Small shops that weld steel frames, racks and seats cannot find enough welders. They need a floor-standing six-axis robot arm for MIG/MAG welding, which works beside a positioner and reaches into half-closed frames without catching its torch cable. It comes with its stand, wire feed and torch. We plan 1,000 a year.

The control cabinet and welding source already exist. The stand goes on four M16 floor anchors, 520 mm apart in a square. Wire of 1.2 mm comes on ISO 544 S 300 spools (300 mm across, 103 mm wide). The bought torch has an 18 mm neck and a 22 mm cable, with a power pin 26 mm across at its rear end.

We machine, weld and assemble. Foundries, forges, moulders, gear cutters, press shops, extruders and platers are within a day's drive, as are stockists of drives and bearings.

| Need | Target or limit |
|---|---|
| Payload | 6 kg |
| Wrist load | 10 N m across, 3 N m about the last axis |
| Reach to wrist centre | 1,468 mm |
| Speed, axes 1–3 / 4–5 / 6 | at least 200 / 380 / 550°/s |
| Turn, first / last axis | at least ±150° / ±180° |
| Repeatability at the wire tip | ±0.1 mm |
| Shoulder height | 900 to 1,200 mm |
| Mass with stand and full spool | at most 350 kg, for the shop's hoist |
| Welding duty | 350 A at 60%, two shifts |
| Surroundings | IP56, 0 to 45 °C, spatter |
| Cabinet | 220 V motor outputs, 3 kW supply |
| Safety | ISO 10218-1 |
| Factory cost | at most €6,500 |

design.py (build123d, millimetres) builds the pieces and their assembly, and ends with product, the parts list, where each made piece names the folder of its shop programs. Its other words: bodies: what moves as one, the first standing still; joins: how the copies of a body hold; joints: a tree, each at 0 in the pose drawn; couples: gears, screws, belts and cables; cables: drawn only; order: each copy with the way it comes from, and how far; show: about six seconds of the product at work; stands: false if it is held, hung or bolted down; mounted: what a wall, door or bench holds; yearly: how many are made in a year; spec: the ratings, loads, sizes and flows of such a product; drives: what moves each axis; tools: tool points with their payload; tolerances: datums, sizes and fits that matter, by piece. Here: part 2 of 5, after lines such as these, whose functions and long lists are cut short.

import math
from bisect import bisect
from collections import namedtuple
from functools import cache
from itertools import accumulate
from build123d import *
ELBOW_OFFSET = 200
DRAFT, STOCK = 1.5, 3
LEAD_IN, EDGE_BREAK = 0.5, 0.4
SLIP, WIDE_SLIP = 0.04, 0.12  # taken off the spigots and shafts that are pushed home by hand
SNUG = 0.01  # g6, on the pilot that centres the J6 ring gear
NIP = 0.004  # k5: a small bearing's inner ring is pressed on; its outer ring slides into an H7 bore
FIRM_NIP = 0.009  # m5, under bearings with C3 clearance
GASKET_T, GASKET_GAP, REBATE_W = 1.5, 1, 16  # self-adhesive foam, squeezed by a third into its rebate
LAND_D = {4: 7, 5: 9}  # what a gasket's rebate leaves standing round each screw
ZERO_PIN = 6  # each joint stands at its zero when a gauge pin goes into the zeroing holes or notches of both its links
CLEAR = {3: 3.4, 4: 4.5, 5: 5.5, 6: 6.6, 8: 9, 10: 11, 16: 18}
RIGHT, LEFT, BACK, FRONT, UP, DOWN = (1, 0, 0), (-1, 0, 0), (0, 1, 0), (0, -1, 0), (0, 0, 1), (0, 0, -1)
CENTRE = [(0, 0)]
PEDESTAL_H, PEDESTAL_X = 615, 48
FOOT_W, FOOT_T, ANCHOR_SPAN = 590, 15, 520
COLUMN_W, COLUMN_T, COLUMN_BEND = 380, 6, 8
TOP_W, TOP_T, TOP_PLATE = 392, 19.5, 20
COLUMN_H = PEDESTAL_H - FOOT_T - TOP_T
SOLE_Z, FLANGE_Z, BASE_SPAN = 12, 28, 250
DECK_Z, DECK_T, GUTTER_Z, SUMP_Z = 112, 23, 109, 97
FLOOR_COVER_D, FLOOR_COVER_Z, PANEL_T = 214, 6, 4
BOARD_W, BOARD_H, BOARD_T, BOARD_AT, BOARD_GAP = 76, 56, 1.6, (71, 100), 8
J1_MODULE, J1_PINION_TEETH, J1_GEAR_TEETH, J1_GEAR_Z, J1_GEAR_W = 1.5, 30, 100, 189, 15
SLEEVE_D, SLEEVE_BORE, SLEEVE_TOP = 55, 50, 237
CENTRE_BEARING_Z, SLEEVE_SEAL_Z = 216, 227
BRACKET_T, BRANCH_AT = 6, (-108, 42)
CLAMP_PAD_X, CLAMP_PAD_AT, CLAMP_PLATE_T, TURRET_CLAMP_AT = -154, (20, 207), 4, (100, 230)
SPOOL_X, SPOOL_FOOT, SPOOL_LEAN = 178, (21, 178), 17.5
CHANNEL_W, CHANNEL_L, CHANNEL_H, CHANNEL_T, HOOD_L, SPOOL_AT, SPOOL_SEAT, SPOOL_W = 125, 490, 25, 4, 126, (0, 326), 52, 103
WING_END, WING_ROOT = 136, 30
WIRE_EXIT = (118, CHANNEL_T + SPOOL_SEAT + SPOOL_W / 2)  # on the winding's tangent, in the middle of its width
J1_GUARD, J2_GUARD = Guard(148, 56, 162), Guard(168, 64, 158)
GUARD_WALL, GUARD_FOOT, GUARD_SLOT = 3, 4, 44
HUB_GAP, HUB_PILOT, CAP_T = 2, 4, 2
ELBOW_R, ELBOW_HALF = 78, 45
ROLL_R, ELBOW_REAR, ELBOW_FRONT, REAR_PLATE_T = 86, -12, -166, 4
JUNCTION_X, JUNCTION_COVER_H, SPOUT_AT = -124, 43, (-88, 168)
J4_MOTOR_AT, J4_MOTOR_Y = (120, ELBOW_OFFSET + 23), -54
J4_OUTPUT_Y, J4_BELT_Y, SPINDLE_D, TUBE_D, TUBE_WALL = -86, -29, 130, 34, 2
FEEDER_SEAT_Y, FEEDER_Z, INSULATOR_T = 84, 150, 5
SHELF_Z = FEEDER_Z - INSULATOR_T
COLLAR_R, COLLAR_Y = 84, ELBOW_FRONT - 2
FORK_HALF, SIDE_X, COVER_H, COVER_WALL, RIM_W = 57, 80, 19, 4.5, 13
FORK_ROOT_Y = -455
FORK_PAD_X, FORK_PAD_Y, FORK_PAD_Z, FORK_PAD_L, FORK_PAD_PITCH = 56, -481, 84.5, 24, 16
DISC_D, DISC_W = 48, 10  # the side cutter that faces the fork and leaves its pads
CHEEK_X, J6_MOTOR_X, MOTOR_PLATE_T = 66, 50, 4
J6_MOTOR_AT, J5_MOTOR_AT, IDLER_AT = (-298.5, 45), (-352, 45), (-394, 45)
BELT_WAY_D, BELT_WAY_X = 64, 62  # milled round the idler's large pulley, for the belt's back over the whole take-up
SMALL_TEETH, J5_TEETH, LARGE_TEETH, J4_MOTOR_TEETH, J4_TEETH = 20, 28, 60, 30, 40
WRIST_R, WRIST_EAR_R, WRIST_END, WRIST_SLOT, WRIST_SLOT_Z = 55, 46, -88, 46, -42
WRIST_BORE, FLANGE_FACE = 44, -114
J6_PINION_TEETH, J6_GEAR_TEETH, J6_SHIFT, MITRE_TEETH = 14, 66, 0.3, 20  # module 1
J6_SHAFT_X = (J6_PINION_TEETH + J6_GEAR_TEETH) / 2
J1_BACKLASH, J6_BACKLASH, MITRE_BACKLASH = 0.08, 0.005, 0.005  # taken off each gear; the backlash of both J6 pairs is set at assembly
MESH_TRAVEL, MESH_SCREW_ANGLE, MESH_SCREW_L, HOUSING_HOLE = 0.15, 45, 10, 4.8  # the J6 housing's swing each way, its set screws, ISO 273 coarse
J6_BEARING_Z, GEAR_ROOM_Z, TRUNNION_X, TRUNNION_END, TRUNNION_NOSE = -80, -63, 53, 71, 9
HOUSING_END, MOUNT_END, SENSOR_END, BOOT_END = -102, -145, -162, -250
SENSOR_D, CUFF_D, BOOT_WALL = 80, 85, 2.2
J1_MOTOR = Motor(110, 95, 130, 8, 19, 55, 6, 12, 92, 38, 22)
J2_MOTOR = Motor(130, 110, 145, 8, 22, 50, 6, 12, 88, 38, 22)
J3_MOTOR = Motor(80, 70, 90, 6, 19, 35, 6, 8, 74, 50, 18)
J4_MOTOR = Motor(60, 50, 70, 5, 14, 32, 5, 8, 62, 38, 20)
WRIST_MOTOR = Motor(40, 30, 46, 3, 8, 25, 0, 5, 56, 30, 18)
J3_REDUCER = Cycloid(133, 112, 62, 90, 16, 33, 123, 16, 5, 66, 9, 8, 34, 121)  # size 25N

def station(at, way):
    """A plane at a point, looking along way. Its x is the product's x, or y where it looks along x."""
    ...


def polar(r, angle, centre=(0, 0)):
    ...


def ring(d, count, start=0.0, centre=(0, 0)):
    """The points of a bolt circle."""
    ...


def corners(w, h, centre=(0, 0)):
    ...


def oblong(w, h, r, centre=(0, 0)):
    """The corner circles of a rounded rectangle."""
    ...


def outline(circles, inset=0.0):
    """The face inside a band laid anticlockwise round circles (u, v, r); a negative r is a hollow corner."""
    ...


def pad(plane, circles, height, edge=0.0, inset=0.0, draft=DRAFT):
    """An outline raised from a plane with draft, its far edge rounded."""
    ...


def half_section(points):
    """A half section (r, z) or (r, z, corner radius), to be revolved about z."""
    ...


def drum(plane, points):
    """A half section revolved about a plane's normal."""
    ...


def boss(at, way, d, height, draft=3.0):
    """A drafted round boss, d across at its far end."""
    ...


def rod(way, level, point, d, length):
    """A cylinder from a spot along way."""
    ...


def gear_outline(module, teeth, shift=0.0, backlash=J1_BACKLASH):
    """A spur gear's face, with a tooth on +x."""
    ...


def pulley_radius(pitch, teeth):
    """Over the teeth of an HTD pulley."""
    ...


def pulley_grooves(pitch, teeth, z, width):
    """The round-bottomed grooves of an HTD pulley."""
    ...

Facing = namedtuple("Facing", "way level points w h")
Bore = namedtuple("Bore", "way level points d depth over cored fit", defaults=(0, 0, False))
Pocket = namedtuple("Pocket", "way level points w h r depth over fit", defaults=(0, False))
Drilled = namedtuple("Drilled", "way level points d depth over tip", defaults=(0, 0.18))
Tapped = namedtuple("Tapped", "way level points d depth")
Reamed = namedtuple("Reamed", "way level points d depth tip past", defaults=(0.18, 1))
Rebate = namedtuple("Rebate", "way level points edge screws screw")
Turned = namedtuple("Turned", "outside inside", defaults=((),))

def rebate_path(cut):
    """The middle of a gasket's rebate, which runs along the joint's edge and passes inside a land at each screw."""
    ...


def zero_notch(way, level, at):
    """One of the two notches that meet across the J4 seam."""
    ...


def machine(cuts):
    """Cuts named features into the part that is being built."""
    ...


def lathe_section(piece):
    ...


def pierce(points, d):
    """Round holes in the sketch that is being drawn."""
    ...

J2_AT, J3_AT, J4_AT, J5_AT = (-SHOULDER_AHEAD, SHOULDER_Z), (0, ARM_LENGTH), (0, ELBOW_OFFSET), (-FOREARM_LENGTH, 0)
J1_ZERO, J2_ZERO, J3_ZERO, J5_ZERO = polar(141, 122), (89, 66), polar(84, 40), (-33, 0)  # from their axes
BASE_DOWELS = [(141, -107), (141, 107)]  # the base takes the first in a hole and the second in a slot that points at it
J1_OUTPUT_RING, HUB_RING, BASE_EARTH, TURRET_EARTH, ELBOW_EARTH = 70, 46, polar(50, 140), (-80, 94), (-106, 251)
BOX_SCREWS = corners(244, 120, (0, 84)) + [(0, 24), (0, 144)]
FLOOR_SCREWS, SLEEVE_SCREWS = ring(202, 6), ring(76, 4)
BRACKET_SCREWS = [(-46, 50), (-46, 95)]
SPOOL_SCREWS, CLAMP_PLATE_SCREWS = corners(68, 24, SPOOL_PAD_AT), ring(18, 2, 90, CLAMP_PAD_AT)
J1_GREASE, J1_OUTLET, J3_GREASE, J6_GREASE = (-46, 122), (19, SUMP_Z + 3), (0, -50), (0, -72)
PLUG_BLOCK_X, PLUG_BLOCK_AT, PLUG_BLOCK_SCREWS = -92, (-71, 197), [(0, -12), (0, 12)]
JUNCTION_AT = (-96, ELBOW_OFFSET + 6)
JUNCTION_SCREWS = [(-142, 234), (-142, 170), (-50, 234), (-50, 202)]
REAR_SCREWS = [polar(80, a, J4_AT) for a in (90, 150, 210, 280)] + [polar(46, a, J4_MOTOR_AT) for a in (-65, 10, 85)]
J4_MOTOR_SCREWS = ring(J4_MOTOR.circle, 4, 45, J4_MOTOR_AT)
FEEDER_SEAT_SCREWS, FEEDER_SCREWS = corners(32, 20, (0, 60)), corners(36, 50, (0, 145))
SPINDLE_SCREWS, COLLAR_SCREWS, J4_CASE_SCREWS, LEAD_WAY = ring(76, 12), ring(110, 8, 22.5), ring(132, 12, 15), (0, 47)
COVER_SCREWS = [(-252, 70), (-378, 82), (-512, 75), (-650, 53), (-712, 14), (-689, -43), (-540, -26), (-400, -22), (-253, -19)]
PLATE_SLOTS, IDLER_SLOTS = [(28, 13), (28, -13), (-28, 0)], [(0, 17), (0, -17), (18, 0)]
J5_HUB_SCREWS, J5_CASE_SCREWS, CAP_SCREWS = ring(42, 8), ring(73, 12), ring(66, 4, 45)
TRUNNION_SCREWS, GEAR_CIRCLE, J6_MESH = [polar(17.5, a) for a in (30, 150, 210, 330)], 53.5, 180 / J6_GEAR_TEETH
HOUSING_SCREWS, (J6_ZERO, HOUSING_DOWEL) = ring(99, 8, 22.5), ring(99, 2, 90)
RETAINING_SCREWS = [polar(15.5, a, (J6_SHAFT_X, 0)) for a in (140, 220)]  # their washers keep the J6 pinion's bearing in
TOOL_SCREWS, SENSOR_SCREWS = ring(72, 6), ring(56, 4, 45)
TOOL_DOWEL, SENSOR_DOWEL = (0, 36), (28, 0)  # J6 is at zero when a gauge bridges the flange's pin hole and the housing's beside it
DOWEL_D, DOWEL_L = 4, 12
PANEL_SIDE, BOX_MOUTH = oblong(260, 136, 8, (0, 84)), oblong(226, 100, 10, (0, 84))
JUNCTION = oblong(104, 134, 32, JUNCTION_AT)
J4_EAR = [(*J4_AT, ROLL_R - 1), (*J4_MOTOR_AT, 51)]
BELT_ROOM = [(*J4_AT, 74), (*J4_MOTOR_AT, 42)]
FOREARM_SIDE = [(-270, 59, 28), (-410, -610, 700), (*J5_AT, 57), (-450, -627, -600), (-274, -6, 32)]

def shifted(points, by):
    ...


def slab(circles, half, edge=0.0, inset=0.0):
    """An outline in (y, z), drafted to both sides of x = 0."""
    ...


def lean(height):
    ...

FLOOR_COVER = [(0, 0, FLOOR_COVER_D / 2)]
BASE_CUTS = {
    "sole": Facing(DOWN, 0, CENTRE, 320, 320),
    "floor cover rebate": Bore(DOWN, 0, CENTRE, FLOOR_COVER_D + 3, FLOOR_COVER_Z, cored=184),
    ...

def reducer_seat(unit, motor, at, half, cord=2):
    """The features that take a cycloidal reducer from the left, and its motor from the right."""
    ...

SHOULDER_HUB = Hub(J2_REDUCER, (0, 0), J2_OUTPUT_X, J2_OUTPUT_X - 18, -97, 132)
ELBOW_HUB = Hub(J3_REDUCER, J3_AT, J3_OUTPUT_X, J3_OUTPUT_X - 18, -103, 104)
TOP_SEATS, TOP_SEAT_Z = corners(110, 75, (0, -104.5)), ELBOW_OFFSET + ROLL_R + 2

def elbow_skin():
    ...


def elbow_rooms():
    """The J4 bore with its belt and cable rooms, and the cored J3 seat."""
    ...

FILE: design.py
ELBOW_CUTS = {
    **reducer_seat(J3_REDUCER, J3_MOTOR, (0, 0), ELBOW_HALF, cord=1.5),
    "J3 grease port": Tapped(RIGHT, ELBOW_HALF, [J3_GREASE], 8, 10),
    "J3 grease way": Drilled(RIGHT, ELBOW_HALF, [J3_GREASE], 5, 31),
    "J3 zeroing hole": Reamed(LEFT, 2 - ELBOW_HALF, [J3_ZERO], ZERO_PIN, 12),
    "junction face": Facing(LEFT, JUNCTION_X, [JUNCTION_AT], 110, 140),
    "plug block seat": Pocket(LEFT, PLUG_BLOCK_X, [PLUG_BLOCK_AT], 22, 68, 6, 0, over=33),
    "plug block screws": Tapped(LEFT, PLUG_BLOCK_X, shifted(PLUG_BLOCK_SCREWS, PLUG_BLOCK_AT), 4, 8),
    "earth seat": Pocket(LEFT, PLUG_BLOCK_X, shifted([ELBOW_EARTH], (5, 0)), 22, 11, 4.5, 0, over=33),
    "earth screw": Tapped(LEFT, PLUG_BLOCK_X, [ELBOW_EARTH], 4, 8),
    "junction screws": Tapped(LEFT, JUNCTION_X, JUNCTION_SCREWS, 4, 10),
    "rear face": Pocket(BACK, ELBOW_REAR, [(43, ELBOW_OFFSET + 1)], 266, 178, 11, 0, over=8),
    "J4 flange room": Bore(BACK, J4_OUTPUT_Y + 43, [J4_AT], 144, 13, over=2, cored=112),
    "J4 reducer pilot": Bore(BACK, J4_OUTPUT_Y + 30, [J4_AT], 122, 22, cored=112, fit=True),
    "J4 reducer screws": Tapped(BACK, J4_OUTPUT_Y + 30, shifted(J4_CASE_SCREWS, J4_AT), 5, 22),
    "J4 nut plate seat": Pocket(BACK, J4_MOTOR_Y + 8, [J4_MOTOR_AT], 64, 64, 8.5, 0, over=5),
    "J4 motor slot": Pocket(BACK, J4_MOTOR_Y + 8, [J4_MOTOR_AT], J4_MOTOR.pilot + 3.2, J4_MOTOR.pilot + 0.2, J4_MOTOR.pilot / 2 + 0.1, 13, over=5),
    "J4 motor screws": Drilled(BACK, J4_MOTOR_Y + 11, J4_MOTOR_SCREWS, CLEAR[6], 15),  # wide, to tension the belt
    "rear plate screws": Tapped(BACK, ELBOW_REAR, REAR_SCREWS, 4, 10),
    "feeder seat": Facing(BACK, FEEDER_SEAT_Y, [(0, 60)], 60, 48),
    "feeder screws": Tapped(BACK, FEEDER_SEAT_Y, FEEDER_SEAT_SCREWS, 6, 14),
    "front face": Facing(FRONT, ELBOW_FRONT, [J4_AT], 178, 178),
    "J4 seal seat": Bore(FRONT, ELBOW_FRONT, [J4_AT], SPINDLE_D + 20, 11, cored=140, fit=True),
    "J4 zeroing notch": zero_notch(FRONT, ELBOW_FRONT, J4_AT),
    "J4 motor seat": Pocket(RIGHT, J4_MOTOR_AT[0] + 51, [(J4_MOTOR_Y - 12, J4_MOTOR_AT[1])], 24, 150, 11, 84),
    "top seats": Facing(UP, TOP_SEAT_Z, [(0, -105.5)], 140, 104),
    "top seat threads": Tapped(UP, TOP_SEAT_Z, TOP_SEATS, 8, 14),
}


def make_elbow_housing():
    with BuildPart() as elbow:
        add(elbow_skin())
        add(elbow_rooms(), mode=Mode.SUBTRACT)
        machine(ELBOW_CUTS)
    return elbow.part


SPOUT_H, GROMMET_Y = 71, -52
Notch = namedtuple("Notch", "z width depth")
HARNESS_NOTCH, LEAD_NOTCH, LEAD_PITCH, WRIST_LEAD_PITCH = Notch(175, 35, 34), Notch(218, 18, 19), 8, 7


@cache
def junction_cover_skin():
    with BuildPart() as skin:
        rim = Plane.YZ.offset(JUNCTION_X + STOCK)
        add(pad(rim, JUNCTION, -JUNCTION_COVER_H - STOCK, edge=18, draft=7))
        spout = station((JUNCTION_X, *SPOUT_AT), LEFT)  # room for the harness's bend
        add(drum(spout, [(0, 8), (27, 8), (20, SPOUT_H, 14), (0, SPOUT_H)]))
        add(drum(spout, [(0, 8), (15, 8), (12, SPOUT_H - 7, 8), (0, SPOUT_H - 7)]), mode=Mode.SUBTRACT)
        add(pad(rim, JUNCTION, 6 - JUNCTION_COVER_H - STOCK, edge=13, inset=13, draft=2), mode=Mode.SUBTRACT)
    return skin.part


JUNCTION_COVER_CUTS = {
    "joint face": Facing(RIGHT, JUNCTION_X, [JUNCTION_AT], 110, 140),
    "gasket rebate": Rebate(RIGHT, JUNCTION_X, CENTRE, JUNCTION, JUNCTION_SCREWS, 4),
    "screw holes": Drilled(RIGHT, JUNCTION_X, JUNCTION_SCREWS, CLEAR[4], 11),
    "lead notch": Pocket(RIGHT, JUNCTION_X, [(GROMMET_Y, LEAD_NOTCH.z)], 30, LEAD_NOTCH.width, 4, GASKET_GAP + LEAD_NOTCH.depth),
    "harness notch": Pocket(RIGHT, JUNCTION_X, [(GROMMET_Y - 6, HARNESS_NOTCH.z)], 44, HARNESS_NOTCH.width, 6, GASKET_GAP + HARNESS_NOTCH.depth),
    "screw wells": Bore(LEFT, JUNCTION_X - 9, JUNCTION_SCREWS, 11, 0, over=42),
}


def make_junction_cover():
    with BuildPart() as cover:
        add(junction_cover_skin())
        machine(JUNCTION_COVER_CUTS)
    return cover.part


# ================================================================ forearm

FIXTURE_HOLES, TUBE_SEAL_Y = [(-432, 36), (-432, 64), (-284, 13)], COLLAR_Y - 98
CHEEK_HOLLOWS = [(oblong(140, 20, 8, (-352, -3)), 51), (oblong(56, 78, 12, (-484, 27)), 50), (oblong(24, 72, 9, (-531, 23)), 58)]


@cache
def forearm_skin():
    with BuildPart() as skin:
        add(slab(FOREARM_SIDE, SIDE_X + STOCK, inset=-lean(SIDE_X)))
        add(drum(station((0, COLLAR_Y, 0), FRONT), [(0, -STOCK), (COLLAR_R, -STOCK), (COLLAR_R, 16, 3), (COLLAR_R - 7, 22, 5),
                                                    (COLLAR_R - 7, 76, 120), (24, 300), (0, 300)]))
        for side in (1, -1):  # the belt rooms
            add(pad(Plane.YZ.offset(side * (SIDE_X + STOCK)), FOREARM_SIDE, side * (CHEEK_X - SIDE_X - 1), edge=3, inset=RIM_W, draft=2), mode=Mode.SUBTRACT)
            for hollow, floor in CHEEK_HOLLOWS:
                add(pad(Plane.YZ.offset(side * (CHEEK_X + 4)), hollow, side * (floor - CHEEK_X - 4), edge=4, draft=3), mode=Mode.SUBTRACT)
        add(pad(Plane.YZ.offset(CHEEK_X + 4), [(-272, 30, 12), (-272, 59, 12), (*IDLER_AT, 30.5)], J6_MOTOR_X - CHEEK_X - 2, draft=2), mode=Mode.SUBTRACT)
    return skin.part


@cache
def fork_gap():
    """The room between the cheeks, and the tunnel under the motors by which the torch cable reaches it."""
    with BuildPart() as gap:
        floor, cheek = Plane.XY.offset(-100), FORK_HALF + 2
        plan = [(0, FORK_ROOT_Y - 36, 36), (200 - cheek, -592, 200), (10 - cheek, -740, 10), (cheek - 10, -740, 10), (cheek - 200, -592, 200)]
        add(pad(floor, plan, 210, draft=0))
        add(pad(floor, [(0, -322, 52), (0, -540, 57)], 118, edge=18, draft=8))
        add([boss((side * (cheek + 4), *J5_AT), (-side, 0, 0), 72, 8) for side in (1, -1)], mode=Mode.SUBTRACT)
    return gap.part


@cache
def forearm_room():
    """The lead room in the collar and the motor room above the tunnel."""
    with BuildPart() as room:
        add(drum(station((0, COLLAR_Y, 0), FRONT), [(0, -8), (27, -8), (27, 18), (68, 18, 5), (68, 60), (58, 76), (57, 98, 6), (16, 98), (16, 140), (0, 140)]))
        add(pad(Plane.YZ.offset(J6_MOTOR_X - 8), [(-258, 32, 8), (-266, 64, 16), (-432, 68, 16), (-440, 32, 8)], 16 - J6_MOTOR_X - CHEEK_X, draft=0))
    return room.part


def plug_notch(way, level, motor_at, over):
    """Lets a wrist motor pass its window with both leads plugged in."""
    return Pocket(way, level, shifted([motor_at], (0, 21)), 24, 16, 4.5, 10, over)


FOREARM_CUTS = {
    "left fixture holes": Drilled(LEFT, -CHEEK_X - 2, FIXTURE_HOLES, CLEAR[5], 60),
    "right fixture holes": Drilled(RIGHT, CHEEK_X + 2, FIXTURE_HOLES, CLEAR[5], 60),
    "J5 side": Facing(LEFT, -SIDE_X, [(-482, 16)], 486, 156),
    "J5 cheek": Bore(LEFT, -CHEEK_X, [J5_AT], 58, 0, over=4),
    "J5 pilot": Bore(LEFT, -CHEEK_X, [J5_AT], 26, 13, fit=True),
    "J5 hub screws": Drilled(LEFT, -CHEEK_X, shifted(J5_HUB_SCREWS, J5_AT), CLEAR[4], 12),
    "J5 plate seat": Pocket(LEFT, -CHEEK_X, [J5_MOTOR_AT], 76, 47, 6, 0, over=4),
    "J5 motor window": Pocket(LEFT, -CHEEK_X, [J5_MOTOR_AT], 46, 41.5, 4.5, 10),
    "J5 plug notch": plug_notch(LEFT, -CHEEK_X, J5_MOTOR_AT, 4),
    "J5 plate screws": Tapped(LEFT, -CHEEK_X, shifted(PLATE_SLOTS, J5_MOTOR_AT), 4, 10),
    "J5 cover screws": Tapped(LEFT, -SIDE_X, COVER_SCREWS, 4, 10),
    "J6 side": Facing(RIGHT, SIDE_X, [(-482, 16)], 486, 156),
    "J6 cheek": Bore(RIGHT, CHEEK_X, [J5_AT], 80, 0, over=4),
    "support bearing seat": Bore(RIGHT, CHEEK_X, [J5_AT], 58, 7, fit=True),
    "trunnion way": Bore(RIGHT, CHEEK_X - 7, [J5_AT], 54, 6),
    "bearing cap screws": Tapped(RIGHT, CHEEK_X, shifted(CAP_SCREWS, J5_AT), 4, 13),
    "J5 zeroing hole": Reamed(RIGHT, CHEEK_X, shifted([J5_ZERO], J5_AT), DOWEL_D, 13),
    "J6 plate seat": Pocket(RIGHT, J6_MOTOR_X, [J6_MOTOR_AT], 74, 46, 6, 0, over=20),
    "J6 motor window": Pocket(RIGHT, J6_MOTOR_X, [J6_MOTOR_AT], 46, 41.5, 4.5, 10),
    "J6 plug notch": plug_notch(RIGHT, J6_MOTOR_X, J6_MOTOR_AT, 20),
    "J6 plate screws": Tapped(RIGHT, J6_MOTOR_X, shifted(PLATE_SLOTS, J6_MOTOR_AT), 4, 10),
    "belt way": Bore(RIGHT, BELT_WAY_X, [IDLER_AT], BELT_WAY_D, 0, over=SIDE_X - BELT_WAY_X, cored=56),
    "idler seat": Bore(RIGHT, J6_MOTOR_X, [IDLER_AT], 56, 0, over=4),
    "idler window": Bore(RIGHT, J6_MOTOR_X, [IDLER_AT], 25, 10),
    "idler screws": Tapped(RIGHT, J6_MOTOR_X, shifted(IDLER_SLOTS, IDLER_AT), 4, 10),
    "J6 cover screws": Tapped(RIGHT, SIDE_X, COVER_SCREWS, 4, 10),
    "collar face": Facing(BACK, COLLAR_Y, CENTRE, 172, 172),
    "spindle pilot": Bore(BACK, COLLAR_Y, CENTRE, 60, 6, cored=52, fit=True),
    "spindle screws": Tapped(BACK, COLLAR_Y, COLLAR_SCREWS, 6, 14),
    "lead way": Drilled(BACK, COLLAR_Y, [LEAD_WAY], 20, 20),
    "J4 zeroing notch": zero_notch(BACK, COLLAR_Y, (0, 0)),
    "tube seal seat": Drilled(BACK, TUBE_SEAL_Y, CENTRE, TUBE_D + 4, 36, tip=0),
    "cheek seats": Bore(RIGHT, FORK_HALF, [J5_AT], 74, 2 * FORK_HALF),
    **{f"{name} fork pad": Pocket(RIGHT, side * FORK_PAD_X + DISC_W / 2, [(FORK_PAD_Y, FORK_PAD_Z + DISC_D / 2)], FORK_PAD_L + DISC_D, DISC_D, DISC_D / 2, DISC_W)
       for name, side in (("right", 1), ("left", -1))},
    "fork pad threads": Tapped(UP, FORK_PAD_Z, corners(2 * FORK_PAD_X, FORK_PAD_PITCH, (0, FORK_PAD_Y)), 4, 8),
}


def make_forearm():
    with BuildPart() as forearm:
        add(forearm_skin())
        add([fork_gap(), forearm_room()], mode=Mode.SUBTRACT)
        machine(FOREARM_CUTS)
    return forearm.part


@cache
def side_cover_skin(side):
    with BuildPart() as skin:
        rim = Plane.YZ.offset(side * (SIDE_X - STOCK))
        add(pad(rim, FOREARM_SIDE, side * (COVER_H + STOCK), edge=12, draft=6))
        add(pad(rim, FOREARM_SIDE, side * (COVER_H + STOCK - COVER_WALL), edge=3, inset=RIM_W, draft=2), mode=Mode.SUBTRACT)
    return skin.part


def side_cover_cuts(side):
    return {
        "joint face": Facing((-side, 0, 0), side * SIDE_X, [(-482, 16)], 486, 156),
        "gasket rebate": Rebate((-side, 0, 0), side * SIDE_X, CENTRE, FOREARM_SIDE, COVER_SCREWS, 4),
        "screw holes": Drilled((-side, 0, 0), side * SIDE_X, COVER_SCREWS, CLEAR[4], 7),
        "screw wells": Bore((side, 0, 0), side * (SIDE_X + 5), COVER_SCREWS, 8, 0, over=15),
    }


def side_cover(side):
    with BuildPart() as cover:
        add(side_cover_skin(side))
        machine(side_cover_cuts(side))
    return cover.part


def make_j5_cover():
    return side_cover(-1)


def make_j6_cover():
    return side_cover(1)


# ================================================================ wrist body

@cache
def wrist_skin():
    with BuildPart() as skin:
        add(drum(Plane.XY, [(0, WRIST_END - STOCK), (WRIST_R, WRIST_END - STOCK), (WRIST_R, 44, 20), (0, 49)]))
        add(rod(RIGHT, -WRIST_R - STOCK, (0, 0), 2 * WRIST_EAR_R, 2 * (WRIST_R + STOCK)))
        for side in (1, -1):  # the torch cable's slot
            add(pad(Plane.XZ.offset(side * 60), oblong(WRIST_SLOT + 3, 120, 8, (0, WRIST_SLOT_Z + 60)), -side * 60), mode=Mode.SUBTRACT)
    return skin.part


EAR_X = WRIST_R + 0.5
WRIST_CUTS = {
    "end face": Facing(DOWN, WRIST_END, CENTRE, 114, 114),
    "housing pilot": Bore(DOWN, WRIST_END, CENTRE, 88, J6_BEARING_Z - WRIST_END, fit=True),
    "gear room": Bore(DOWN, J6_BEARING_Z, CENTRE, 71, GEAR_ROOM_Z - J6_BEARING_Z),
    "sleeve seal seat": Bore(DOWN, GEAR_ROOM_Z, CENTRE, 47, 4, fit=True),
    "torch cable way": Bore(DOWN, GEAR_ROOM_Z + 4, CENTRE, WRIST_BORE, 26),
    "pinion room": Bore(DOWN, WRIST_END, [(J6_SHAFT_X, 0)], 25, GEAR_ROOM_Z - WRIST_END),
    "lower bearing seat": Bore(DOWN, GEAR_ROOM_Z, [(J6_SHAFT_X, 0)], 24, 6, fit=True),
    "upper bearing seat": Bore(DOWN, GEAR_ROOM_Z + 6, [(J6_SHAFT_X, 0)], 22, 55, fit=True),
    "retaining screws": Tapped(DOWN, GEAR_ROOM_Z, RETAINING_SCREWS, 4, 9),
    "grease port": Tapped(BACK, WRIST_R, [J6_GREASE], 6, 9),
    "grease way": Drilled(BACK, WRIST_R, [J6_GREASE], 4, 21),
    "housing screws": Tapped(DOWN, WRIST_END, HOUSING_SCREWS, 4, 10),
    "housing dowel": Reamed(DOWN, WRIST_END, [HOUSING_DOWEL], DOWEL_D, DOWEL_L / 2),
    "J5 ear face": Facing(LEFT, -EAR_X, CENTRE, 96, 96),
    "reducer flange room": Bore(LEFT, -EAR_X, CENTRE, 81, EAR_X - 41),
    "reducer pilot": Bore(LEFT, -41, CENTRE, 64, 12, fit=True),
    "reducer screws": Tapped(LEFT, -41, J5_CASE_SCREWS, 3, 8),
    "J6 ear face": Facing(RIGHT, EAR_X, CENTRE, 96, 96),
    "trunnion pilot": Bore(RIGHT, EAR_X, CENTRE, 45, EAR_X - TRUNNION_X, fit=True),
    "mitre gear room": Bore(RIGHT, TRUNNION_X, CENTRE, 24, 14),
    "trunnion screws": Tapped(RIGHT, TRUNNION_X, TRUNNION_SCREWS, 4, 9),
    "J5 zeroing hole": Reamed(RIGHT, EAR_X, [J5_ZERO], DOWEL_D, 8),
}
# Two radial threads in the wrist's back, square to each other, for the screws that set the J6 mesh
MESH_FRAME = Rot(Z=MESH_SCREW_ANGLE)
MESH_CUTS = {f"{name} mesh screw": Tapped(way, WRIST_R, [(0, (J6_BEARING_Z + WRIST_END) / 2)], 4, 13) for name, way in (("opening", RIGHT), ("closing", BACK))}


def make_wrist_body():
    with BuildPart() as wrist:
        add(wrist_skin())
        machine(WRIST_CUTS)
        with Locations(MESH_FRAME):
            machine(MESH_CUTS)
    return wrist.part


# ================================================================ pedestal

BASE_BOLTS, ANCHORS = corners(BASE_SPAN, BASE_SPAN), corners(ANCHOR_SPAN, ANCHOR_SPAN)
FOOT_CUTS = {"fixture holes": Drilled(UP, FOOT_T, corners(320, 320), CLEAR[8], FOOT_T + 4)}  # inside the column
TOP_CUTS = {"base bolts": Tapped(UP, TOP_T, shifted(BASE_BOLTS, (-PEDESTAL_X, 0)) + [(150, -150), (150, 150)], 16, TOP_T + 5),
            "dowel holes": Reamed(UP, TOP_T, shifted(BASE_DOWELS, (-PEDESTAL_X, 0)), 10, TOP_T + 3)}


def make_pedestal_foot():
    with BuildPart() as foot:
        with BuildSketch():
            RectangleRounded(FOOT_W, FOOT_W, 15)
            pierce(ANCHORS, CLEAR[16] + 2)
            pierce(CENTRE, 60)  # vent
        extrude(amount=FOOT_T)
        chamfer([edge for side in foot.faces().filter_by(Plane.XY) for edge in side.outer_wire().edges()], EDGE_BREAK)
        machine(FOOT_CUTS)
    return foot.part


def make_pedestal_wall():
    """Half of the column: two walls and the bent corner between them."""
    with BuildPart() as wall:
        with BuildSketch() as angle:
            near, far = -COLUMN_W / 2, COLUMN_W / 2
            inner = near + COLUMN_T
            Polygon((near, near), (far, near), (far, inner), (inner, inner), (inner, -inner), (near, -inner), align=None)
            fillet(angle.vertices().sort_by_distance((inner, inner, 0))[0], COLUMN_BEND)
            fillet(angle.vertices().sort_by_distance((near, near, 0))[0], COLUMN_BEND + COLUMN_T)
            chamfer(angle.vertices().sort_by_distance((far, near, 0))[0], EDGE_BREAK)  # the one cut edge that no weld covers
        extrude(amount=COLUMN_H)
    return wall.part


def make_pedestal_top():
    with BuildPart() as top:
        with BuildSketch():
            RectangleRounded(TOP_W, TOP_W, 5)
        extrude(amount=TOP_T)
        chamfer(top.edges().filter_by(Plane.XY), EDGE_BREAK)
        machine(TOP_CUTS)
    return top.part


# ================================================================ plates and brackets

Socket = namedtuple("Socket", "at screws cutout")

POWER_SOCKET, ENCODER_SOCKET = Socket((-43, 112), 130, 112), Socket((-56, 56), 103, 86)  # sizes 24B and 16B, their levers apart
GAS_INLET_AT, WELD_SOCKET_AT, CONTROL_SOCKET_AT, VENT_AT, PLATE_EARTH, GLAND_HOLE = (19, 50), (55, 52), (96, 52), (71, 100), (22, 80), 12.5
SOCKET_SCREWS = [p for s in (POWER_SOCKET, ENCODER_SOCKET) for p in corners(s.screws, 32, s.at)]
BOARD_SCREWS, CELL_AT = corners(BOARD_W - 10, BOARD_H - 10), (0, 10)
# The strain relief behind the sockets: each cable's gland (place, thread, across flats), and the pillars that carry them
Gland = namedtuple("Gland", "at d flats")
POWER_GLAND, WELD_GLAND, SIGNAL_GLAND = Gland((POWER_SOCKET.at[0], 110), 32, 36), Gland(WELD_SOCKET_AT, 25, 29), Gland(ENCODER_SOCKET.at, 20, 24)
GAS_GLAND, CONTROL_GLAND = Gland(GAS_INLET_AT, 12, 15), Gland(CONTROL_SOCKET_AT, 12, 15)
PILLARS, PILLAR_L, RELIEF_T = [(-90, 84), (6, 64), (78, 66)], 50, 3
PILLAR_THREADS = {"panel end": Tapped(DOWN, 0, CENTRE, 5, 12), "relief end": Tapped(UP, PILLAR_L, CENTRE, 5, 12)}
PANEL_CUTS = {"socket screws": Tapped(UP, PANEL_T, SOCKET_SCREWS, 4, PANEL_T + 2), "earth screw": Tapped(UP, PANEL_T, [PLATE_EARTH], 4, PANEL_T + 2),
              "stand-off holes": Drilled(UP, PANEL_T, shifted(BOARD_SCREWS, BOARD_AT), 4.2, PANEL_T + 1)}
PANEL_REBATE, REAR_REBATE = Rebate(UP, PANEL_T, CENTRE, PANEL_SIDE, BOX_SCREWS, 5), Rebate(UP, REAR_PLATE_T, CENTRE, J4_EAR, REAR_SCREWS, 4)
BRANCH_SCREWS = [(0, -20), (0, 20)]
CABLE_BRACKET_CUTS = {"earth screw": Tapped(UP, BRACKET_T, [TURRET_EARTH], 4, BRACKET_T + 2),
                      "branch screws": Drilled(UP, BRACKET_T, shifted(BRANCH_SCREWS, BRANCH_AT), CLEAR[5], BRACKET_T + 1)}
WRIST_MOTOR_SCREWS = ring(WRIST_MOTOR.circle, 4, 45)
MOTOR_PLATE_CUTS = {"motor screws": Tapped(UP, MOTOR_PLATE_T, WRIST_MOTOR_SCREWS, WRIST_MOTOR.screw, MOTOR_PLATE_T + 1.5)}


def make_connector_plate():
    """Closes the base's box and carries the sockets and the battery board."""
    with BuildPart() as plate:
        with BuildSketch():
            add(outline(PANEL_SIDE))
            for socket in (POWER_SOCKET, ENCODER_SOCKET):
                with Locations(socket.at):
                    RectangleRounded(socket.cutout, 35, 2, mode=Mode.SUBTRACT)
            pierce(BOX_SCREWS + PILLARS, CLEAR[5])
            pierce([WELD_SOCKET_AT], 20.5)
            pierce([CONTROL_SOCKET_AT], 16.5)
            pierce([GAS_INLET_AT, VENT_AT], GLAND_HOLE)
        extrude(amount=PANEL_T)
        machine({**PANEL_CUTS, "gasket rebate": PANEL_REBATE})
    return plate.part


def make_relief_plate():
    """Its glands keep J1's twist and pull off the sockets; it comes out with the connector plate and leaves the cell free."""
    with BuildPart() as plate:
        with BuildSketch():
            add(outline([(100, 44, 8), (100, 67, 8), (0, 95, -20), (*POWER_GLAND.at, 20), (*PILLARS[0], 9), (-68, 44, 8)]))
            pierce(PILLARS, CLEAR[5])
            for size in (POWER_GLAND, WELD_GLAND, SIGNAL_GLAND, GAS_GLAND, CONTROL_GLAND):
                pierce([size.at], size.d + 0.5)
        extrude(amount=RELIEF_T)
    return plate.part


def make_battery_board():
    """Shares one lithium cell among the six absolute encoders."""
    with BuildPart() as board:
        with BuildSketch():
            Rectangle(BOARD_W, BOARD_H)
            pierce(BOARD_SCREWS, 3.2)
            pierce(shifted([(-23.25, 6), (23.25, -6)], CELL_AT), 2.6)  # the cell holder's pegs
        extrude(amount=BOARD_T)
    return board.part


def round_cover(d, screws):
    with BuildPart() as cover:
        with BuildSketch():
            Circle(d / 2)
            pierce(screws, CLEAR[4])
        extrude(amount=CAP_T)
    return cover.part


def make_floor_cover():
    return round_cover(FLOOR_COVER_D, FLOOR_SCREWS)


def make_shoulder_cap():
    return round_cover(SHOULDER_HUB.cap_d, ring(SHOULDER_HUB.cap_d - 10, 4, 45))


def make_elbow_cap():
    return round_cover(ELBOW_HUB.cap_d, ring(ELBOW_HUB.cap_d - 10, 4, 45))


def make_cable_bracket():
    """Carries the harness branch on the turret."""
    with BuildPart() as bracket:
        with BuildSketch():
            add(outline([(-46, 46, 10), (-46, 99, 10), (-112, 99, 10), (-132, 66, 10), (-132, 18, 10), (-84, 18, 10)]))
            pierce(BRACKET_SCREWS, CLEAR[6])
        extrude(amount=BRACKET_T)
        machine(CABLE_BRACKET_CUTS)
    return bracket.part


def make_clamp_plate():
    """Carries the welding conduit's clamp on the turret's side."""
    with BuildPart() as plate:
        with BuildSketch():
            upper, lower = CLAMP_PLATE_SCREWS
            add(outline([(*lower, 9), (TURRET_CLAMP_AT[0], lower[1] + 6, 15), (*TURRET_CLAMP_AT, 15), (upper[0], TURRET_CLAMP_AT[1] + 6, 9)]))
            pierce(CLAMP_PLATE_SCREWS, CLEAR[5])
            pierce([TURRET_CLAMP_AT], CLEAR[6])
        extrude(amount=CLAMP_PLATE_T)
    return plate.part


CHANNEL_SCREWS = [tuple((Vector(p) - Vector(SPOOL_FOOT)).rotate(Axis.Z, SPOOL_LEAN))[:2] for p in SPOOL_SCREWS]
CHANNEL_WEB, CHANNEL_FLANGE_L = CHANNEL_W - 4 * CHANNEL_T, CHANNEL_L - 4 * CHANNEL_T
CHANNEL_HEEL = CHANNEL_WEB * math.tan(math.radians(SPOOL_LEAN))  # the foot is cut level, and swings over the J1 stop


def bent_strip(length, leg):
    """The section of a strip whose end is bent up, on a radius of its thickness."""
    t = CHANNEL_T
    return half_section([(0, 0), (length, 0, 2 * t), (length, leg), (length - t, leg), (length - t, t, t), (0, t)])


def channel_offcut():
    return Face(Wire.make_polygon([(-CHANNEL_WEB / 2, 0), (CHANNEL_W, 0), (CHANNEL_W, CHANNEL_HEEL), (CHANNEL_WEB / 2, CHANNEL_HEEL)]))


def make_spool_bracket():
    """A channel that leans back from the turret's side; its hood guides the wire off the spool."""
    with BuildPart() as bracket:
        extrude(bent_strip(CHANNEL_W / 2, CHANNEL_H), CHANNEL_FLANGE_L, dir=BACK)
        mirror(about=Plane.YZ)
        extrude(bent_strip(CHANNEL_L, HOOD_L).rotate(Axis.Z, 90), CHANNEL_WEB / 2, both=True)
        extrude(channel_offcut(), CHANNEL_H, mode=Mode.SUBTRACT)
        with Locations((0, CHANNEL_L, HOOD_L)):
            Box(WING_END, CHANNEL_T, HOOD_L - WING_ROOT, align=(Align.MIN, Align.MAX, Align.MAX))
        machine({"turret screws": Drilled(UP, CHANNEL_T, CHANNEL_SCREWS, CLEAR[8], 5), "hub screw": Drilled(UP, CHANNEL_T, [SPOOL_AT], CLEAR[10], 5),
                 "wire exit": Drilled(BACK, CHANNEL_L, [WIRE_EXIT], GLAND_HOLE, 5)})
    return bracket.part


def make_rear_plate():
    """Covers the J4 belt."""
    with BuildPart() as plate:
        with BuildSketch():
            add(outline(J4_EAR))
            pierce(REAR_SCREWS, CLEAR[4])
            pierce([J4_AT], TUBE_D + 2)
        extrude(amount=REAR_PLATE_T)
        machine({"gasket rebate": REAR_REBATE})
    return plate.part


FEEDER_BRACKET_W, FEEDER_BRACKET_FOOT, FEEDER_BRACKET_END, FEEDER_BRACKET_BEND, BUSH_D = 60, 38, 184, 8, 8
CREEPAGE = 4  # the least way over insulation from the welding circuit to the arm: the bushes reach so far into the insulator
INSULATOR_W, INSULATOR_ENDS = FEEDER_BRACKET_W + 10, (FEEDER_SEAT_Y, FEEDER_BRACKET_END + 5)
INSULATOR_CUTS = {"bush holes": Drilled(UP, INSULATOR_T, FEEDER_SCREWS, BUSH_D + 0.5, INSULATOR_T + 1)}


def make_feeder_bracket():
    with BuildPart() as bracket:
        knee = (FEEDER_SEAT_Y + BRACKET_T, SHELF_Z - BRACKET_T)
        with BuildSketch(Plane.YZ) as side:
            Polygon((FEEDER_SEAT_Y, FEEDER_BRACKET_FOOT), (knee[0], FEEDER_BRACKET_FOOT), knee, (FEEDER_BRACKET_END, knee[1]),
                    (FEEDER_BRACKET_END, SHELF_Z), (FEEDER_SEAT_Y, SHELF_Z), align=None)
            fillet(side.vertices().sort_by_distance((*knee, 0))[0], FEEDER_BRACKET_BEND)
            fillet(side.vertices().sort_by_distance((FEEDER_SEAT_Y, SHELF_Z, 0))[0], FEEDER_BRACKET_BEND + BRACKET_T)
        extrude(amount=FEEDER_BRACKET_W / 2, both=True)
        machine({"seat screws": Drilled(BACK, knee[0], FEEDER_SEAT_SCREWS, CLEAR[6], BRACKET_T + 1),
                 "feeder screws": Drilled(UP, SHELF_Z, FEEDER_SCREWS, BUSH_D + 0.5, BRACKET_T + 1)})
    return bracket.part


def make_feeder_insulator():
    """With the bushes on the four screws it keeps the feeder, which is at welding potential, off the earthed arm."""
    with BuildPart() as plate:
        with BuildSketch():
            near, far = INSULATOR_ENDS
            with Locations((0, near)):
                Rectangle(INSULATOR_W, far - near, align=(Align.CENTER, Align.MIN))
        extrude(amount=INSULATOR_T)
        machine(INSULATOR_CUTS)
    return plate.part


def make_motor_plate():
    """Slides on three screws to tension a wrist belt."""
    with BuildPart() as plate:
        with BuildSketch():
            RectangleRounded(70, 43, 6)
            pierce(CENTRE, WRIST_MOTOR.pilot + 0.2)
            with Locations(*PLATE_SLOTS):
                SlotOverall(7.5, CLEAR[4], mode=Mode.SUBTRACT)
        extrude(amount=MOTOR_PLATE_T)
        machine(MOTOR_PLATE_CUTS)
    return plate.part


NUT_PLATE_T = 6
NUT_PLATE_CUTS = {"motor screws": Tapped(DOWN, 0, ring(J4_MOTOR.circle, 4, 45), J4_MOTOR.screw, NUT_PLATE_T + 2)}


def make_j4_nut_plate():
    """Lies behind the elbow's wall and slides with the J4 motor, whose screws then clamp the belt's tension."""
    with BuildPart() as plate:
        with BuildSketch():
            add(outline([(*p, 6) for p in NUT_PLATE_CUTS["motor screws"].points]))
            pierce(CENTRE, J4_MOTOR.pilot + 0.5)
        extrude(amount=NUT_PLATE_T)
        machine(NUT_PLATE_CUTS)
    return plate.part


def make_bearing_cap():
    """Keeps the J5 support bearing in its cheek."""
    with BuildPart() as cap:
        with BuildSketch():
            Circle(39)
            pierce(CENTRE, 54)
            pierce([*CAP_SCREWS, J5_ZERO], CLEAR[4])
        extrude(amount=CAP_T)
    return cap.part


# ================================================================ gaskets

def gasket(rebate, inner):
    """A band that lies in a rebate and passes inside its lands."""
    with BuildPart() as part:
        with BuildSketch():
            add(outline(rebate.edge))
            add(inner, mode=Mode.SUBTRACT)
            with Locations(*rebate.screws):
                Circle(LAND_D[rebate.screw] / 2 + 4.5)
            add(outline(rebate.edge), mode=Mode.INTERSECT)
            add(Face(rebate_path(rebate).offset_2d(REBATE_W / 2 - 0.2)), mode=Mode.INTERSECT)
        extrude(amount=GASKET_T)
    return part.part


def make_floor_gasket():
    return gasket(BASE_CUTS["gasket rebate"], outline(FLOOR_COVER, RIM_W))


def make_connector_gasket():
    return gasket(PANEL_REBATE, outline(oblong(232, 108, 13, (0, 84))))


def make_junction_gasket():
    return gasket(JUNCTION_COVER_CUTS["gasket rebate"], outline(JUNCTION, RIM_W))


def make_rear_gasket():
    return gasket(REAR_REBATE, outline(BELT_ROOM))


def make_cover_gasket():
    return gasket(side_cover_cuts(1)["gasket rebate"], outline(FOREARM_SIDE, RIM_W))


# ================================================================ mouldings

def guard_channels(size, grow):
    """The three screw grooves down a guard's sides; grow adds their wall."""
    r, at = 6 + grow, size.width / 2 - 6
    groove = pad(Plane.XY.offset(size.length + 1), [(at, 0, r), (at + 20, 0, r)], -size.length - 1 + (-2 if grow else GUARD_FOOT), draft=0.6)
    return [groove.rotate(Axis.Z, a) for a in (90, 180, 270)]


def guard_skin(size, inset=0):
    """The body inside a guard's outer face, or, inset by the wall, inside its inner one.
    The grooves' rims are rounded by one wall outside and half a wall inside."""
    with BuildPart() as solid:
        add(pad(Plane.XY, oblong(size.width, size.width, size.corner), size.length - inset, edge=30 - inset, inset=inset, draft=1))
        grooves = guard_channels(size, inset)
        shell, flanks = solid.part.shell(), Compound([groove.shell() for groove in grooves])
        add(grooves, mode=Mode.SUBTRACT)
        rims = solid.edges().filter_by(lambda e: (e @ 0.5).Z > 2 * GUARD_FOOT and max(skin.distance_to(e @ 0.5) for skin in (shell, flanks)) < 0.01)
        fillet(rims, GUARD_WALL - inset / 2)
    return solid.part


def guard_room(size, motor):
    """A guard's inside, with its screw holes and the slot that passes over the motor's terminal box."""
    with BuildPart() as room:
        add(guard_skin(size, GUARD_WALL))
        add(pad(Plane.XY, oblong(30, GUARD_SLOT + 10, 7.5, (size.width / 2 - 2, 0)), motor.stator + motor.brake - 3, draft=3))
        add([boss((*polar(size.width / 2 - 6, a), 0), UP, CLEAR[4], GUARD_FOOT, 1) for a in (90, 180, 270)])
    return room.part


def guard(size, motor):
    with BuildPart() as shell:
        add(guard_skin(size))
        add(guard_room(size, motor), mode=Mode.SUBTRACT)
    return shell.part


def make_j1_guard():
    return guard(J1_GUARD, J1_MOTOR)


def make_j2_guard():
    return guard(J2_GUARD, J2_MOTOR)


BOOT_Z = MOUNT_END - 1
BOOT_L, CUFF_L = BOOT_Z - BOOT_END, BOOT_Z - SENSOR_END
FOLDS = [(39.6 - 0.35 * k - 1.4 * (k % 2), CUFF_L + 5 + 2.7 * k) for k in range(7)]
BOOT_OUTSIDE = [(CUFF_D / 2, 0), (CUFF_D / 2 - 0.2, CUFF_L + 1), *FOLDS, (24, 74, 30), (23, BOOT_L, 2), (10.9, BOOT_L)]
BOOT_INSIDE = [(11, BOOT_L - BOOT_WALL), (23 - BOOT_WALL, BOOT_L - BOOT_WALL), (24 - BOOT_WALL, 73.5, 30), *((r - BOOT_WALL, z) for r, z in FOLDS[::-1]),
               (SENSOR_D / 2 - 0.3, CUFF_L), (SENSOR_D / 2 - 0.1, 0)]


def make_torch_boot():
    """A rubber bellows, which lets the neck's socket tilt in the collision sensor."""
    with BuildPart() as boot:
        revolve(half_section(BOOT_OUTSIDE + BOOT_INSIDE), Axis.Z)
    return boot.part


# ================================================================ turned pieces

PIN, JOURNAL, FIRM_JOURNAL, FLAT = 8 - SLIP / 2, 8 + NIP, 8 + FIRM_NIP, 3.5  # where pulleys slide on, where bearings are pressed on, and where set screws bear
DRAW, DRAW_BAND = 0.3, 0.03  # left open, so that the screws clamp the J6 bearing's rings even if these are 0.12 narrow and each face is a band off
SLEEVE_Z, GEAR_PILOT = DECK_Z - DECK_T - 4, 6
CABLE_SLEEVE = Turned([(86, 4), (SLEEVE_D + 1 - SLIP, SUMP_Z - SLEEVE_Z - 4), (SLEEVE_D, SLEEVE_TOP - SUMP_Z)], [(SLEEVE_BORE, SLEEVE_TOP - SLEEVE_Z)])
CENTRE_GEAR = Turned([(J1_MODULE * (J1_GEAR_TEETH + 2), J1_GEAR_W), (70, CENTRE_BEARING_Z - J1_GEAR_Z - J1_GEAR_W), (65 + 2 * NIP, 10)],
                     [(64, GEAR_PILOT + 1), (SLEEVE_D + 2, CENTRE_BEARING_Z - J1_GEAR_Z - GEAR_PILOT + 9)])
J1_PINION = Turned([(J1_MODULE * (J1_PINION_TEETH + 2), J1_GEAR_W + 2), (34, 38)], [(J1_MOTOR.shaft, J1_GEAR_W + 40)])
PINION_RIM, PINION_RECESS = 3, 7  # the washer's rim, and how far the motor's shaft ends inside the pinion
PINION_WASHER = Turned([(25, PINION_RIM), (J1_MOTOR.shaft - 0.2, PINION_RECESS - 0.5)])
J4_SPINDLE = Turned([(60 - SLIP, 4), (88, 12), (60, 52), (SPINDLE_D, 18), (60 - SLIP, 4)], [(TUBE_D + 0.1, 90)])
WAIST_FILLET = 5
J4_PULLEY = Turned([(2 * pulley_radius(5, J4_TEETH), 12), (57, 8)], [(45, 20)])
LARGE_PULLEY = Turned([(10.5, 3), (22, 7), (2 * pulley_radius(3, LARGE_TEETH), 10)], [(8, 20)])
J6_PULLEY = Turned([(10.5, 1), (2 * pulley_radius(3, LARGE_TEETH), 10)], [(8, 11)])
IDLER_SEAT = Turned([(22, 16), (46, 4)], [(16, 5), (13, 9.9), (16, 5.1)])
BEARING_SPACER, PINION_SPACER = Turned([(11, 10)], [(8.1, 10)]), Turned([(15.5, 25), (12.5, 5)], [(9.5, 30)])
IDLER_SHAFT = Turned([(10.5, 2), (JOURNAL, 20), (PIN, 38)])
J5_BEARING_SEAT = Turned([(26 - SLIP, 13), (52, 4), (30, 3)], [(19, 13.5), (22, 6.5)])  # its bearing's outer ring floats
J5_SHAFT_D, J5_SPIGOT_L, J5_FLAT, WAVE_FACE = 10, 6, 4.5, 7
J5_INPUT_SHAFT = Turned([(PIN, J5_SPIGOT_L), (16, 14), (13.5, 3), (J5_SHAFT_D + FIRM_NIP, 6), (J5_SHAFT_D - SLIP / 2, 14)])
J5_SHAFT_L = sum(length for _, length in J5_INPUT_SHAFT.outside)
TRUNNION = Turned([(45 - SLIP, 3), (45 + 2 * NIP, 10), (44.5, 5), (22, TRUNNION_NOSE)], [(18, 7), (16, 5), (13, 10), (16, 5)])
J6_INPUT_SHAFT = Turned([(PIN, 12), (JOURNAL, 20), (PIN, 11)])
J6_PINION_SHAFT = Turned([(J6_PINION_TEETH + 2 + 2 * J6_SHIFT, 16), (12 + NIP, 6), (9.4, 29.5), (FIRM_JOURNAL, 7.5), (PIN, 12)])
J6_RING_GEAR = Turned([(62.8, 1), (J6_GEAR_TEETH + 2 - 2 * J6_SHIFT, 9)], [(47, 5), (WRIST_BORE, 5)])
HOUSING_SPIGOT = WRIST_CUTS["housing pilot"].d - 2 * MESH_TRAVEL
J6_HOUSING = Turned([(2 * WRIST_R, 14 - DRAW), (HOUSING_SPIGOT, 8)], [(80, 9), (71, 5), (76, 8 - DRAW)])
TOOL_PILOT = 55  # the flange has twice the usual slip there, so that pilot and pin go in together
TOOL_FLANGE = Turned([(TOOL_PILOT - 2 * SLIP, 3), (82, 10), (65, 16), (60, 8 - DRAW), (47 - SNUG, 2.5 + DRAW)], [(45, 4), (WRIST_BORE, 35.5)])
WRIST_SLEEVE = Turned([(WRIST_BORE + 0.1, 34.5), (46.6, 2.4), (40, 19.1)], [(36, 56)])  # its collar is shut in under the ring gear
TORCH_MOUNT = Turned([(91, 41.5)], [(40, 27), (TOOL_PILOT, 4), (84, 10.5)])
TUBE_Y, TUBE_L, TUBE_BORE = 0, 296, TUBE_D - 2 * TUBE_WALL
GUIDE_TUBE = Turned([(TUBE_D, TUBE_L)], [(TUBE_BORE + 2, 5, TUBE_BORE), (TUBE_BORE, TUBE_L - 10), (TUBE_BORE, 5, TUBE_BORE + 2)])

CENTRE_GEAR_SCREWS = ring(81, 6)
KEYWAY_TOP = 12.3  # DIN 6885, 6 x 6 key on a 19 shaft
KEY_PLAY = 0.12  # added to the keyway of a hub that its bore centres and a screw clamps, so that the key goes in without fitting
SLEEVE_CUTS = {"screw holes": Drilled(DOWN, 0, SLEEVE_SCREWS, CLEAR[4], 5)}
CENTRE_GEAR_CUTS = {"screw holes": Drilled(UP, J1_GEAR_W, CENTRE_GEAR_SCREWS, CLEAR[5], J1_GEAR_W + 1),
                    "lightening holes": Drilled(UP, J1_GEAR_W, ring(112, 6, 30), 20, J1_GEAR_W + 1)}
PINION_WASHER_CUTS = {"screw hole": Drilled(DOWN, 0, CENTRE, CLEAR[6], PINION_RIM + PINION_RECESS)}
SPINDLE_CUTS = {"reducer screws": Tapped(DOWN, 4, SPINDLE_SCREWS, 5, 14), "collar screws": Drilled(UP, 86, COLLAR_SCREWS, CLEAR[6], 19),
                "lead way": Drilled(UP, 86, [LEAD_WAY], 20, 19)}
J4_PULLEY_CUTS = {"set screw": Tapped(RIGHT, 28.5, [(0, 16)], 4, 8)}
LARGE_PULLEY_CUTS = {"set screw": Tapped(RIGHT, 11, [(0, 6.5)], 4, 9), "key holes": Drilled(UP, 20, ring(35, 4), 10, 10.2)}
IDLER_SEAT_CUTS = {"tension slots": Pocket(UP, 20, IDLER_SLOTS, 6.5, CLEAR[4], CLEAR[4] / 2, 4.5)}
J5_SEAT_CUTS = {"screw holes": Drilled(UP, 17, J5_HUB_SCREWS, CLEAR[4], 5)}
J5_SHAFT_CUTS = {"spigot flat": Pocket(RIGHT, FLAT, [(0, -2)], 20, 14, 4, 0, over=1), "pulley flat": Pocket(RIGHT, J5_FLAT, [(0, 38.5)], 20, 18, 4, 0, over=1),
                 "screw hole": Drilled(DOWN, 0, CENTRE, CLEAR[4], J5_SHAFT_L)}
IDLER_SHAFT_CUTS = {"flat": Pocket(RIGHT, FLAT, [(0, 37)], 20, 24, 4, 0, over=1)}
J6_SHAFT_CUTS = {"flats": Pocket(RIGHT, FLAT, [(0, 4), (0, 41)], 20, 14, 4, 0, over=1)}
PINION_SHAFT_CUTS = {"flat": Pocket(RIGHT, FLAT, [(0, 67)], 20, 14, 4, 0, over=1)}
J6_PULLEY_CUTS = {"clamping holes": Drilled(UP, 11, ring(32, 4, 45), CLEAR[5], 11), "set screw well": Drilled(RIGHT, 29, [(0, 6)], CLEAR[4], 18),
                  "set screw": Tapped(RIGHT, 11, [(0, 6)], 4, 9)}
TRUNNION_CUTS = {"screw holes": Drilled(UP, 18, TRUNNION_SCREWS, CLEAR[4], 19)}
RING_GEAR_CUTS = {"screw holes": Drilled(UP, 10, ring(GEAR_CIRCLE, 6), CLEAR[3], 11)}
J6_HOUSING_CUTS = {"screw holes": Drilled(DOWN, 0, HOUSING_SCREWS, HOUSING_HOLE, 15), "counterbores": Bore(DOWN, 0, HOUSING_SCREWS, 8, 4),
                   "dowel hole": Reamed(DOWN, 0, [HOUSING_DOWEL], DOWEL_D, 16), "zeroing hole": Reamed(DOWN, 0, [J6_ZERO], DOWEL_D, 8)}
TOOL_FLANGE_CUTS = {"tool screws": Tapped(DOWN, 3, TOOL_SCREWS, 4, 12), "gear screws": Tapped(UP, 37 - DRAW, ring(GEAR_CIRCLE, 6, J6_MESH), 3, 8),
                    "pin hole": Reamed(DOWN, 3, [TOOL_DOWEL], DOWEL_D, DOWEL_L / 2 + 0.5)}
TORCH_MOUNT_CUTS = {"screw holes": Drilled(DOWN, 0, TOOL_SCREWS, CLEAR[4], 32), "counterbores": Bore(DOWN, 0, TOOL_SCREWS, 8, 19),
                    "sensor screws": Tapped(DOWN, 0, SENSOR_SCREWS, 4, 10), "sensor dowel": Reamed(DOWN, 0, [SENSOR_DOWEL], DOWEL_D, DOWEL_L / 2),
                    "flange dowel": Reamed(UP, FLANGE_FACE - MOUNT_END, [TOOL_DOWEL], DOWEL_D, DOWEL_L / 2)}


def turned(piece, cuts=None):
    with BuildPart() as part:
        revolve(lathe_section(piece), Axis.Z)
        machine(cuts or {})
    return part.part


def gear(piece, module, teeth, shift, backlash, z, width, cuts=None):
    with BuildPart() as part:
        revolve(lathe_section(piece), Axis.Z)
        with BuildSketch(Plane.XY.offset(z)):
            Circle(module * (teeth / 2 + 3))
            add(gear_outline(module, teeth, shift, backlash), mode=Mode.SUBTRACT)
        extrude(amount=width, mode=Mode.SUBTRACT)
        machine(cuts or {})
    return part.part


def toothed_pulley(piece, pitch, teeth, z, width, cuts):
    with BuildPart() as part:
        revolve(lathe_section(piece), Axis.Z)
        add(pulley_grooves(pitch, teeth, z, width), mode=Mode.SUBTRACT)
        machine(cuts)
    return part.part


def make_cable_sleeve():
    return turned(CABLE_SLEEVE, SLEEVE_CUTS)


def make_centre_gear():
    return gear(CENTRE_GEAR, J1_MODULE, J1_GEAR_TEETH, 0, J1_BACKLASH, 0, J1_GEAR_W, CENTRE_GEAR_CUTS)


def make_j1_pinion():
    with BuildPart() as pinion:
        add(gear(J1_PINION, J1_MODULE, J1_PINION_TEETH, 0, J1_BACKLASH, 0, J1_GEAR_W + 2))
        Box(KEYWAY_TOP, J1_MOTOR.key + KEY_PLAY, J1_GEAR_W + 40, align=(Align.MIN, Align.CENTER, Align.MIN), mode=Mode.SUBTRACT)
    return pinion.part


def make_pinion_washer():
    """Its spigot fills the pinion's bore almost to the shaft's end, so that it stays flat and the screw clamps the pinion on the shaft's shoulder."""
    return turned(PINION_WASHER, PINION_WASHER_CUTS)


def make_j4_spindle():
    """Joins the J4 reducer to the forearm; the wrist motors' leads are coiled round its waist."""
    with BuildPart() as spindle:
        revolve(lathe_section(J4_SPINDLE), Axis.Z)
        shoulders = spindle.edges().filter_by(GeomType.CIRCLE).filter_by(lambda e: math.isclose(2 * e.radius, J4_SPINDLE.outside[2][0]))
        fillet(shoulders, WAIST_FILLET)
        machine(SPINDLE_CUTS)
    return spindle.part


def make_guide_tube():
    """Its clear bore and flared mouths pass the torch cable with its power pin fitted."""
    return turned(GUIDE_TUBE)


def make_bearing_spacer():
    """Stands between the inner rings of two bearings, so that neither is pressed on through its balls."""
    return turned(BEARING_SPACER)


def make_pinion_spacer():
    """Takes the mitre gear's thrust down to the lower bearing; the upper one has no shoulder in its bore."""
    return turned(PINION_SPACER)


def make_j4_pulley():
    return toothed_pulley(J4_PULLEY, 5, J4_TEETH, 0, 12, J4_PULLEY_CUTS)


def make_large_pulley():
    return toothed_pulley(LARGE_PULLEY, 3, LARGE_TEETH, 10, 10, LARGE_PULLEY_CUTS)


def make_j6_pulley():
    return toothed_pulley(J6_PULLEY, 3, LARGE_TEETH, 1, 10, J6_PULLEY_CUTS)


def make_idler_seat():
    return turned(IDLER_SEAT, IDLER_SEAT_CUTS)


def make_idler_shaft():
    return turned(IDLER_SHAFT, IDLER_SHAFT_CUTS)


def make_j5_bearing_seat():
    """Pilots the J5 reducer in the cheek and carries its input shaft."""
    return turned(J5_BEARING_SEAT, J5_SEAT_CUTS)


def make_j5_input_shaft():
    """A screw through it draws its collar onto the wave generator: that face carries the torque without play, and the flat backs it up."""
    return turned(J5_INPUT_SHAFT, J5_SHAFT_CUTS)


def make_trunnion():
    """The wrist's second pivot; the J6 input shaft runs inside it."""
    return turned(TRUNNION, TRUNNION_CUTS)


def make_j6_input_shaft():
    return turned(J6_INPUT_SHAFT, J6_SHAFT_CUTS)
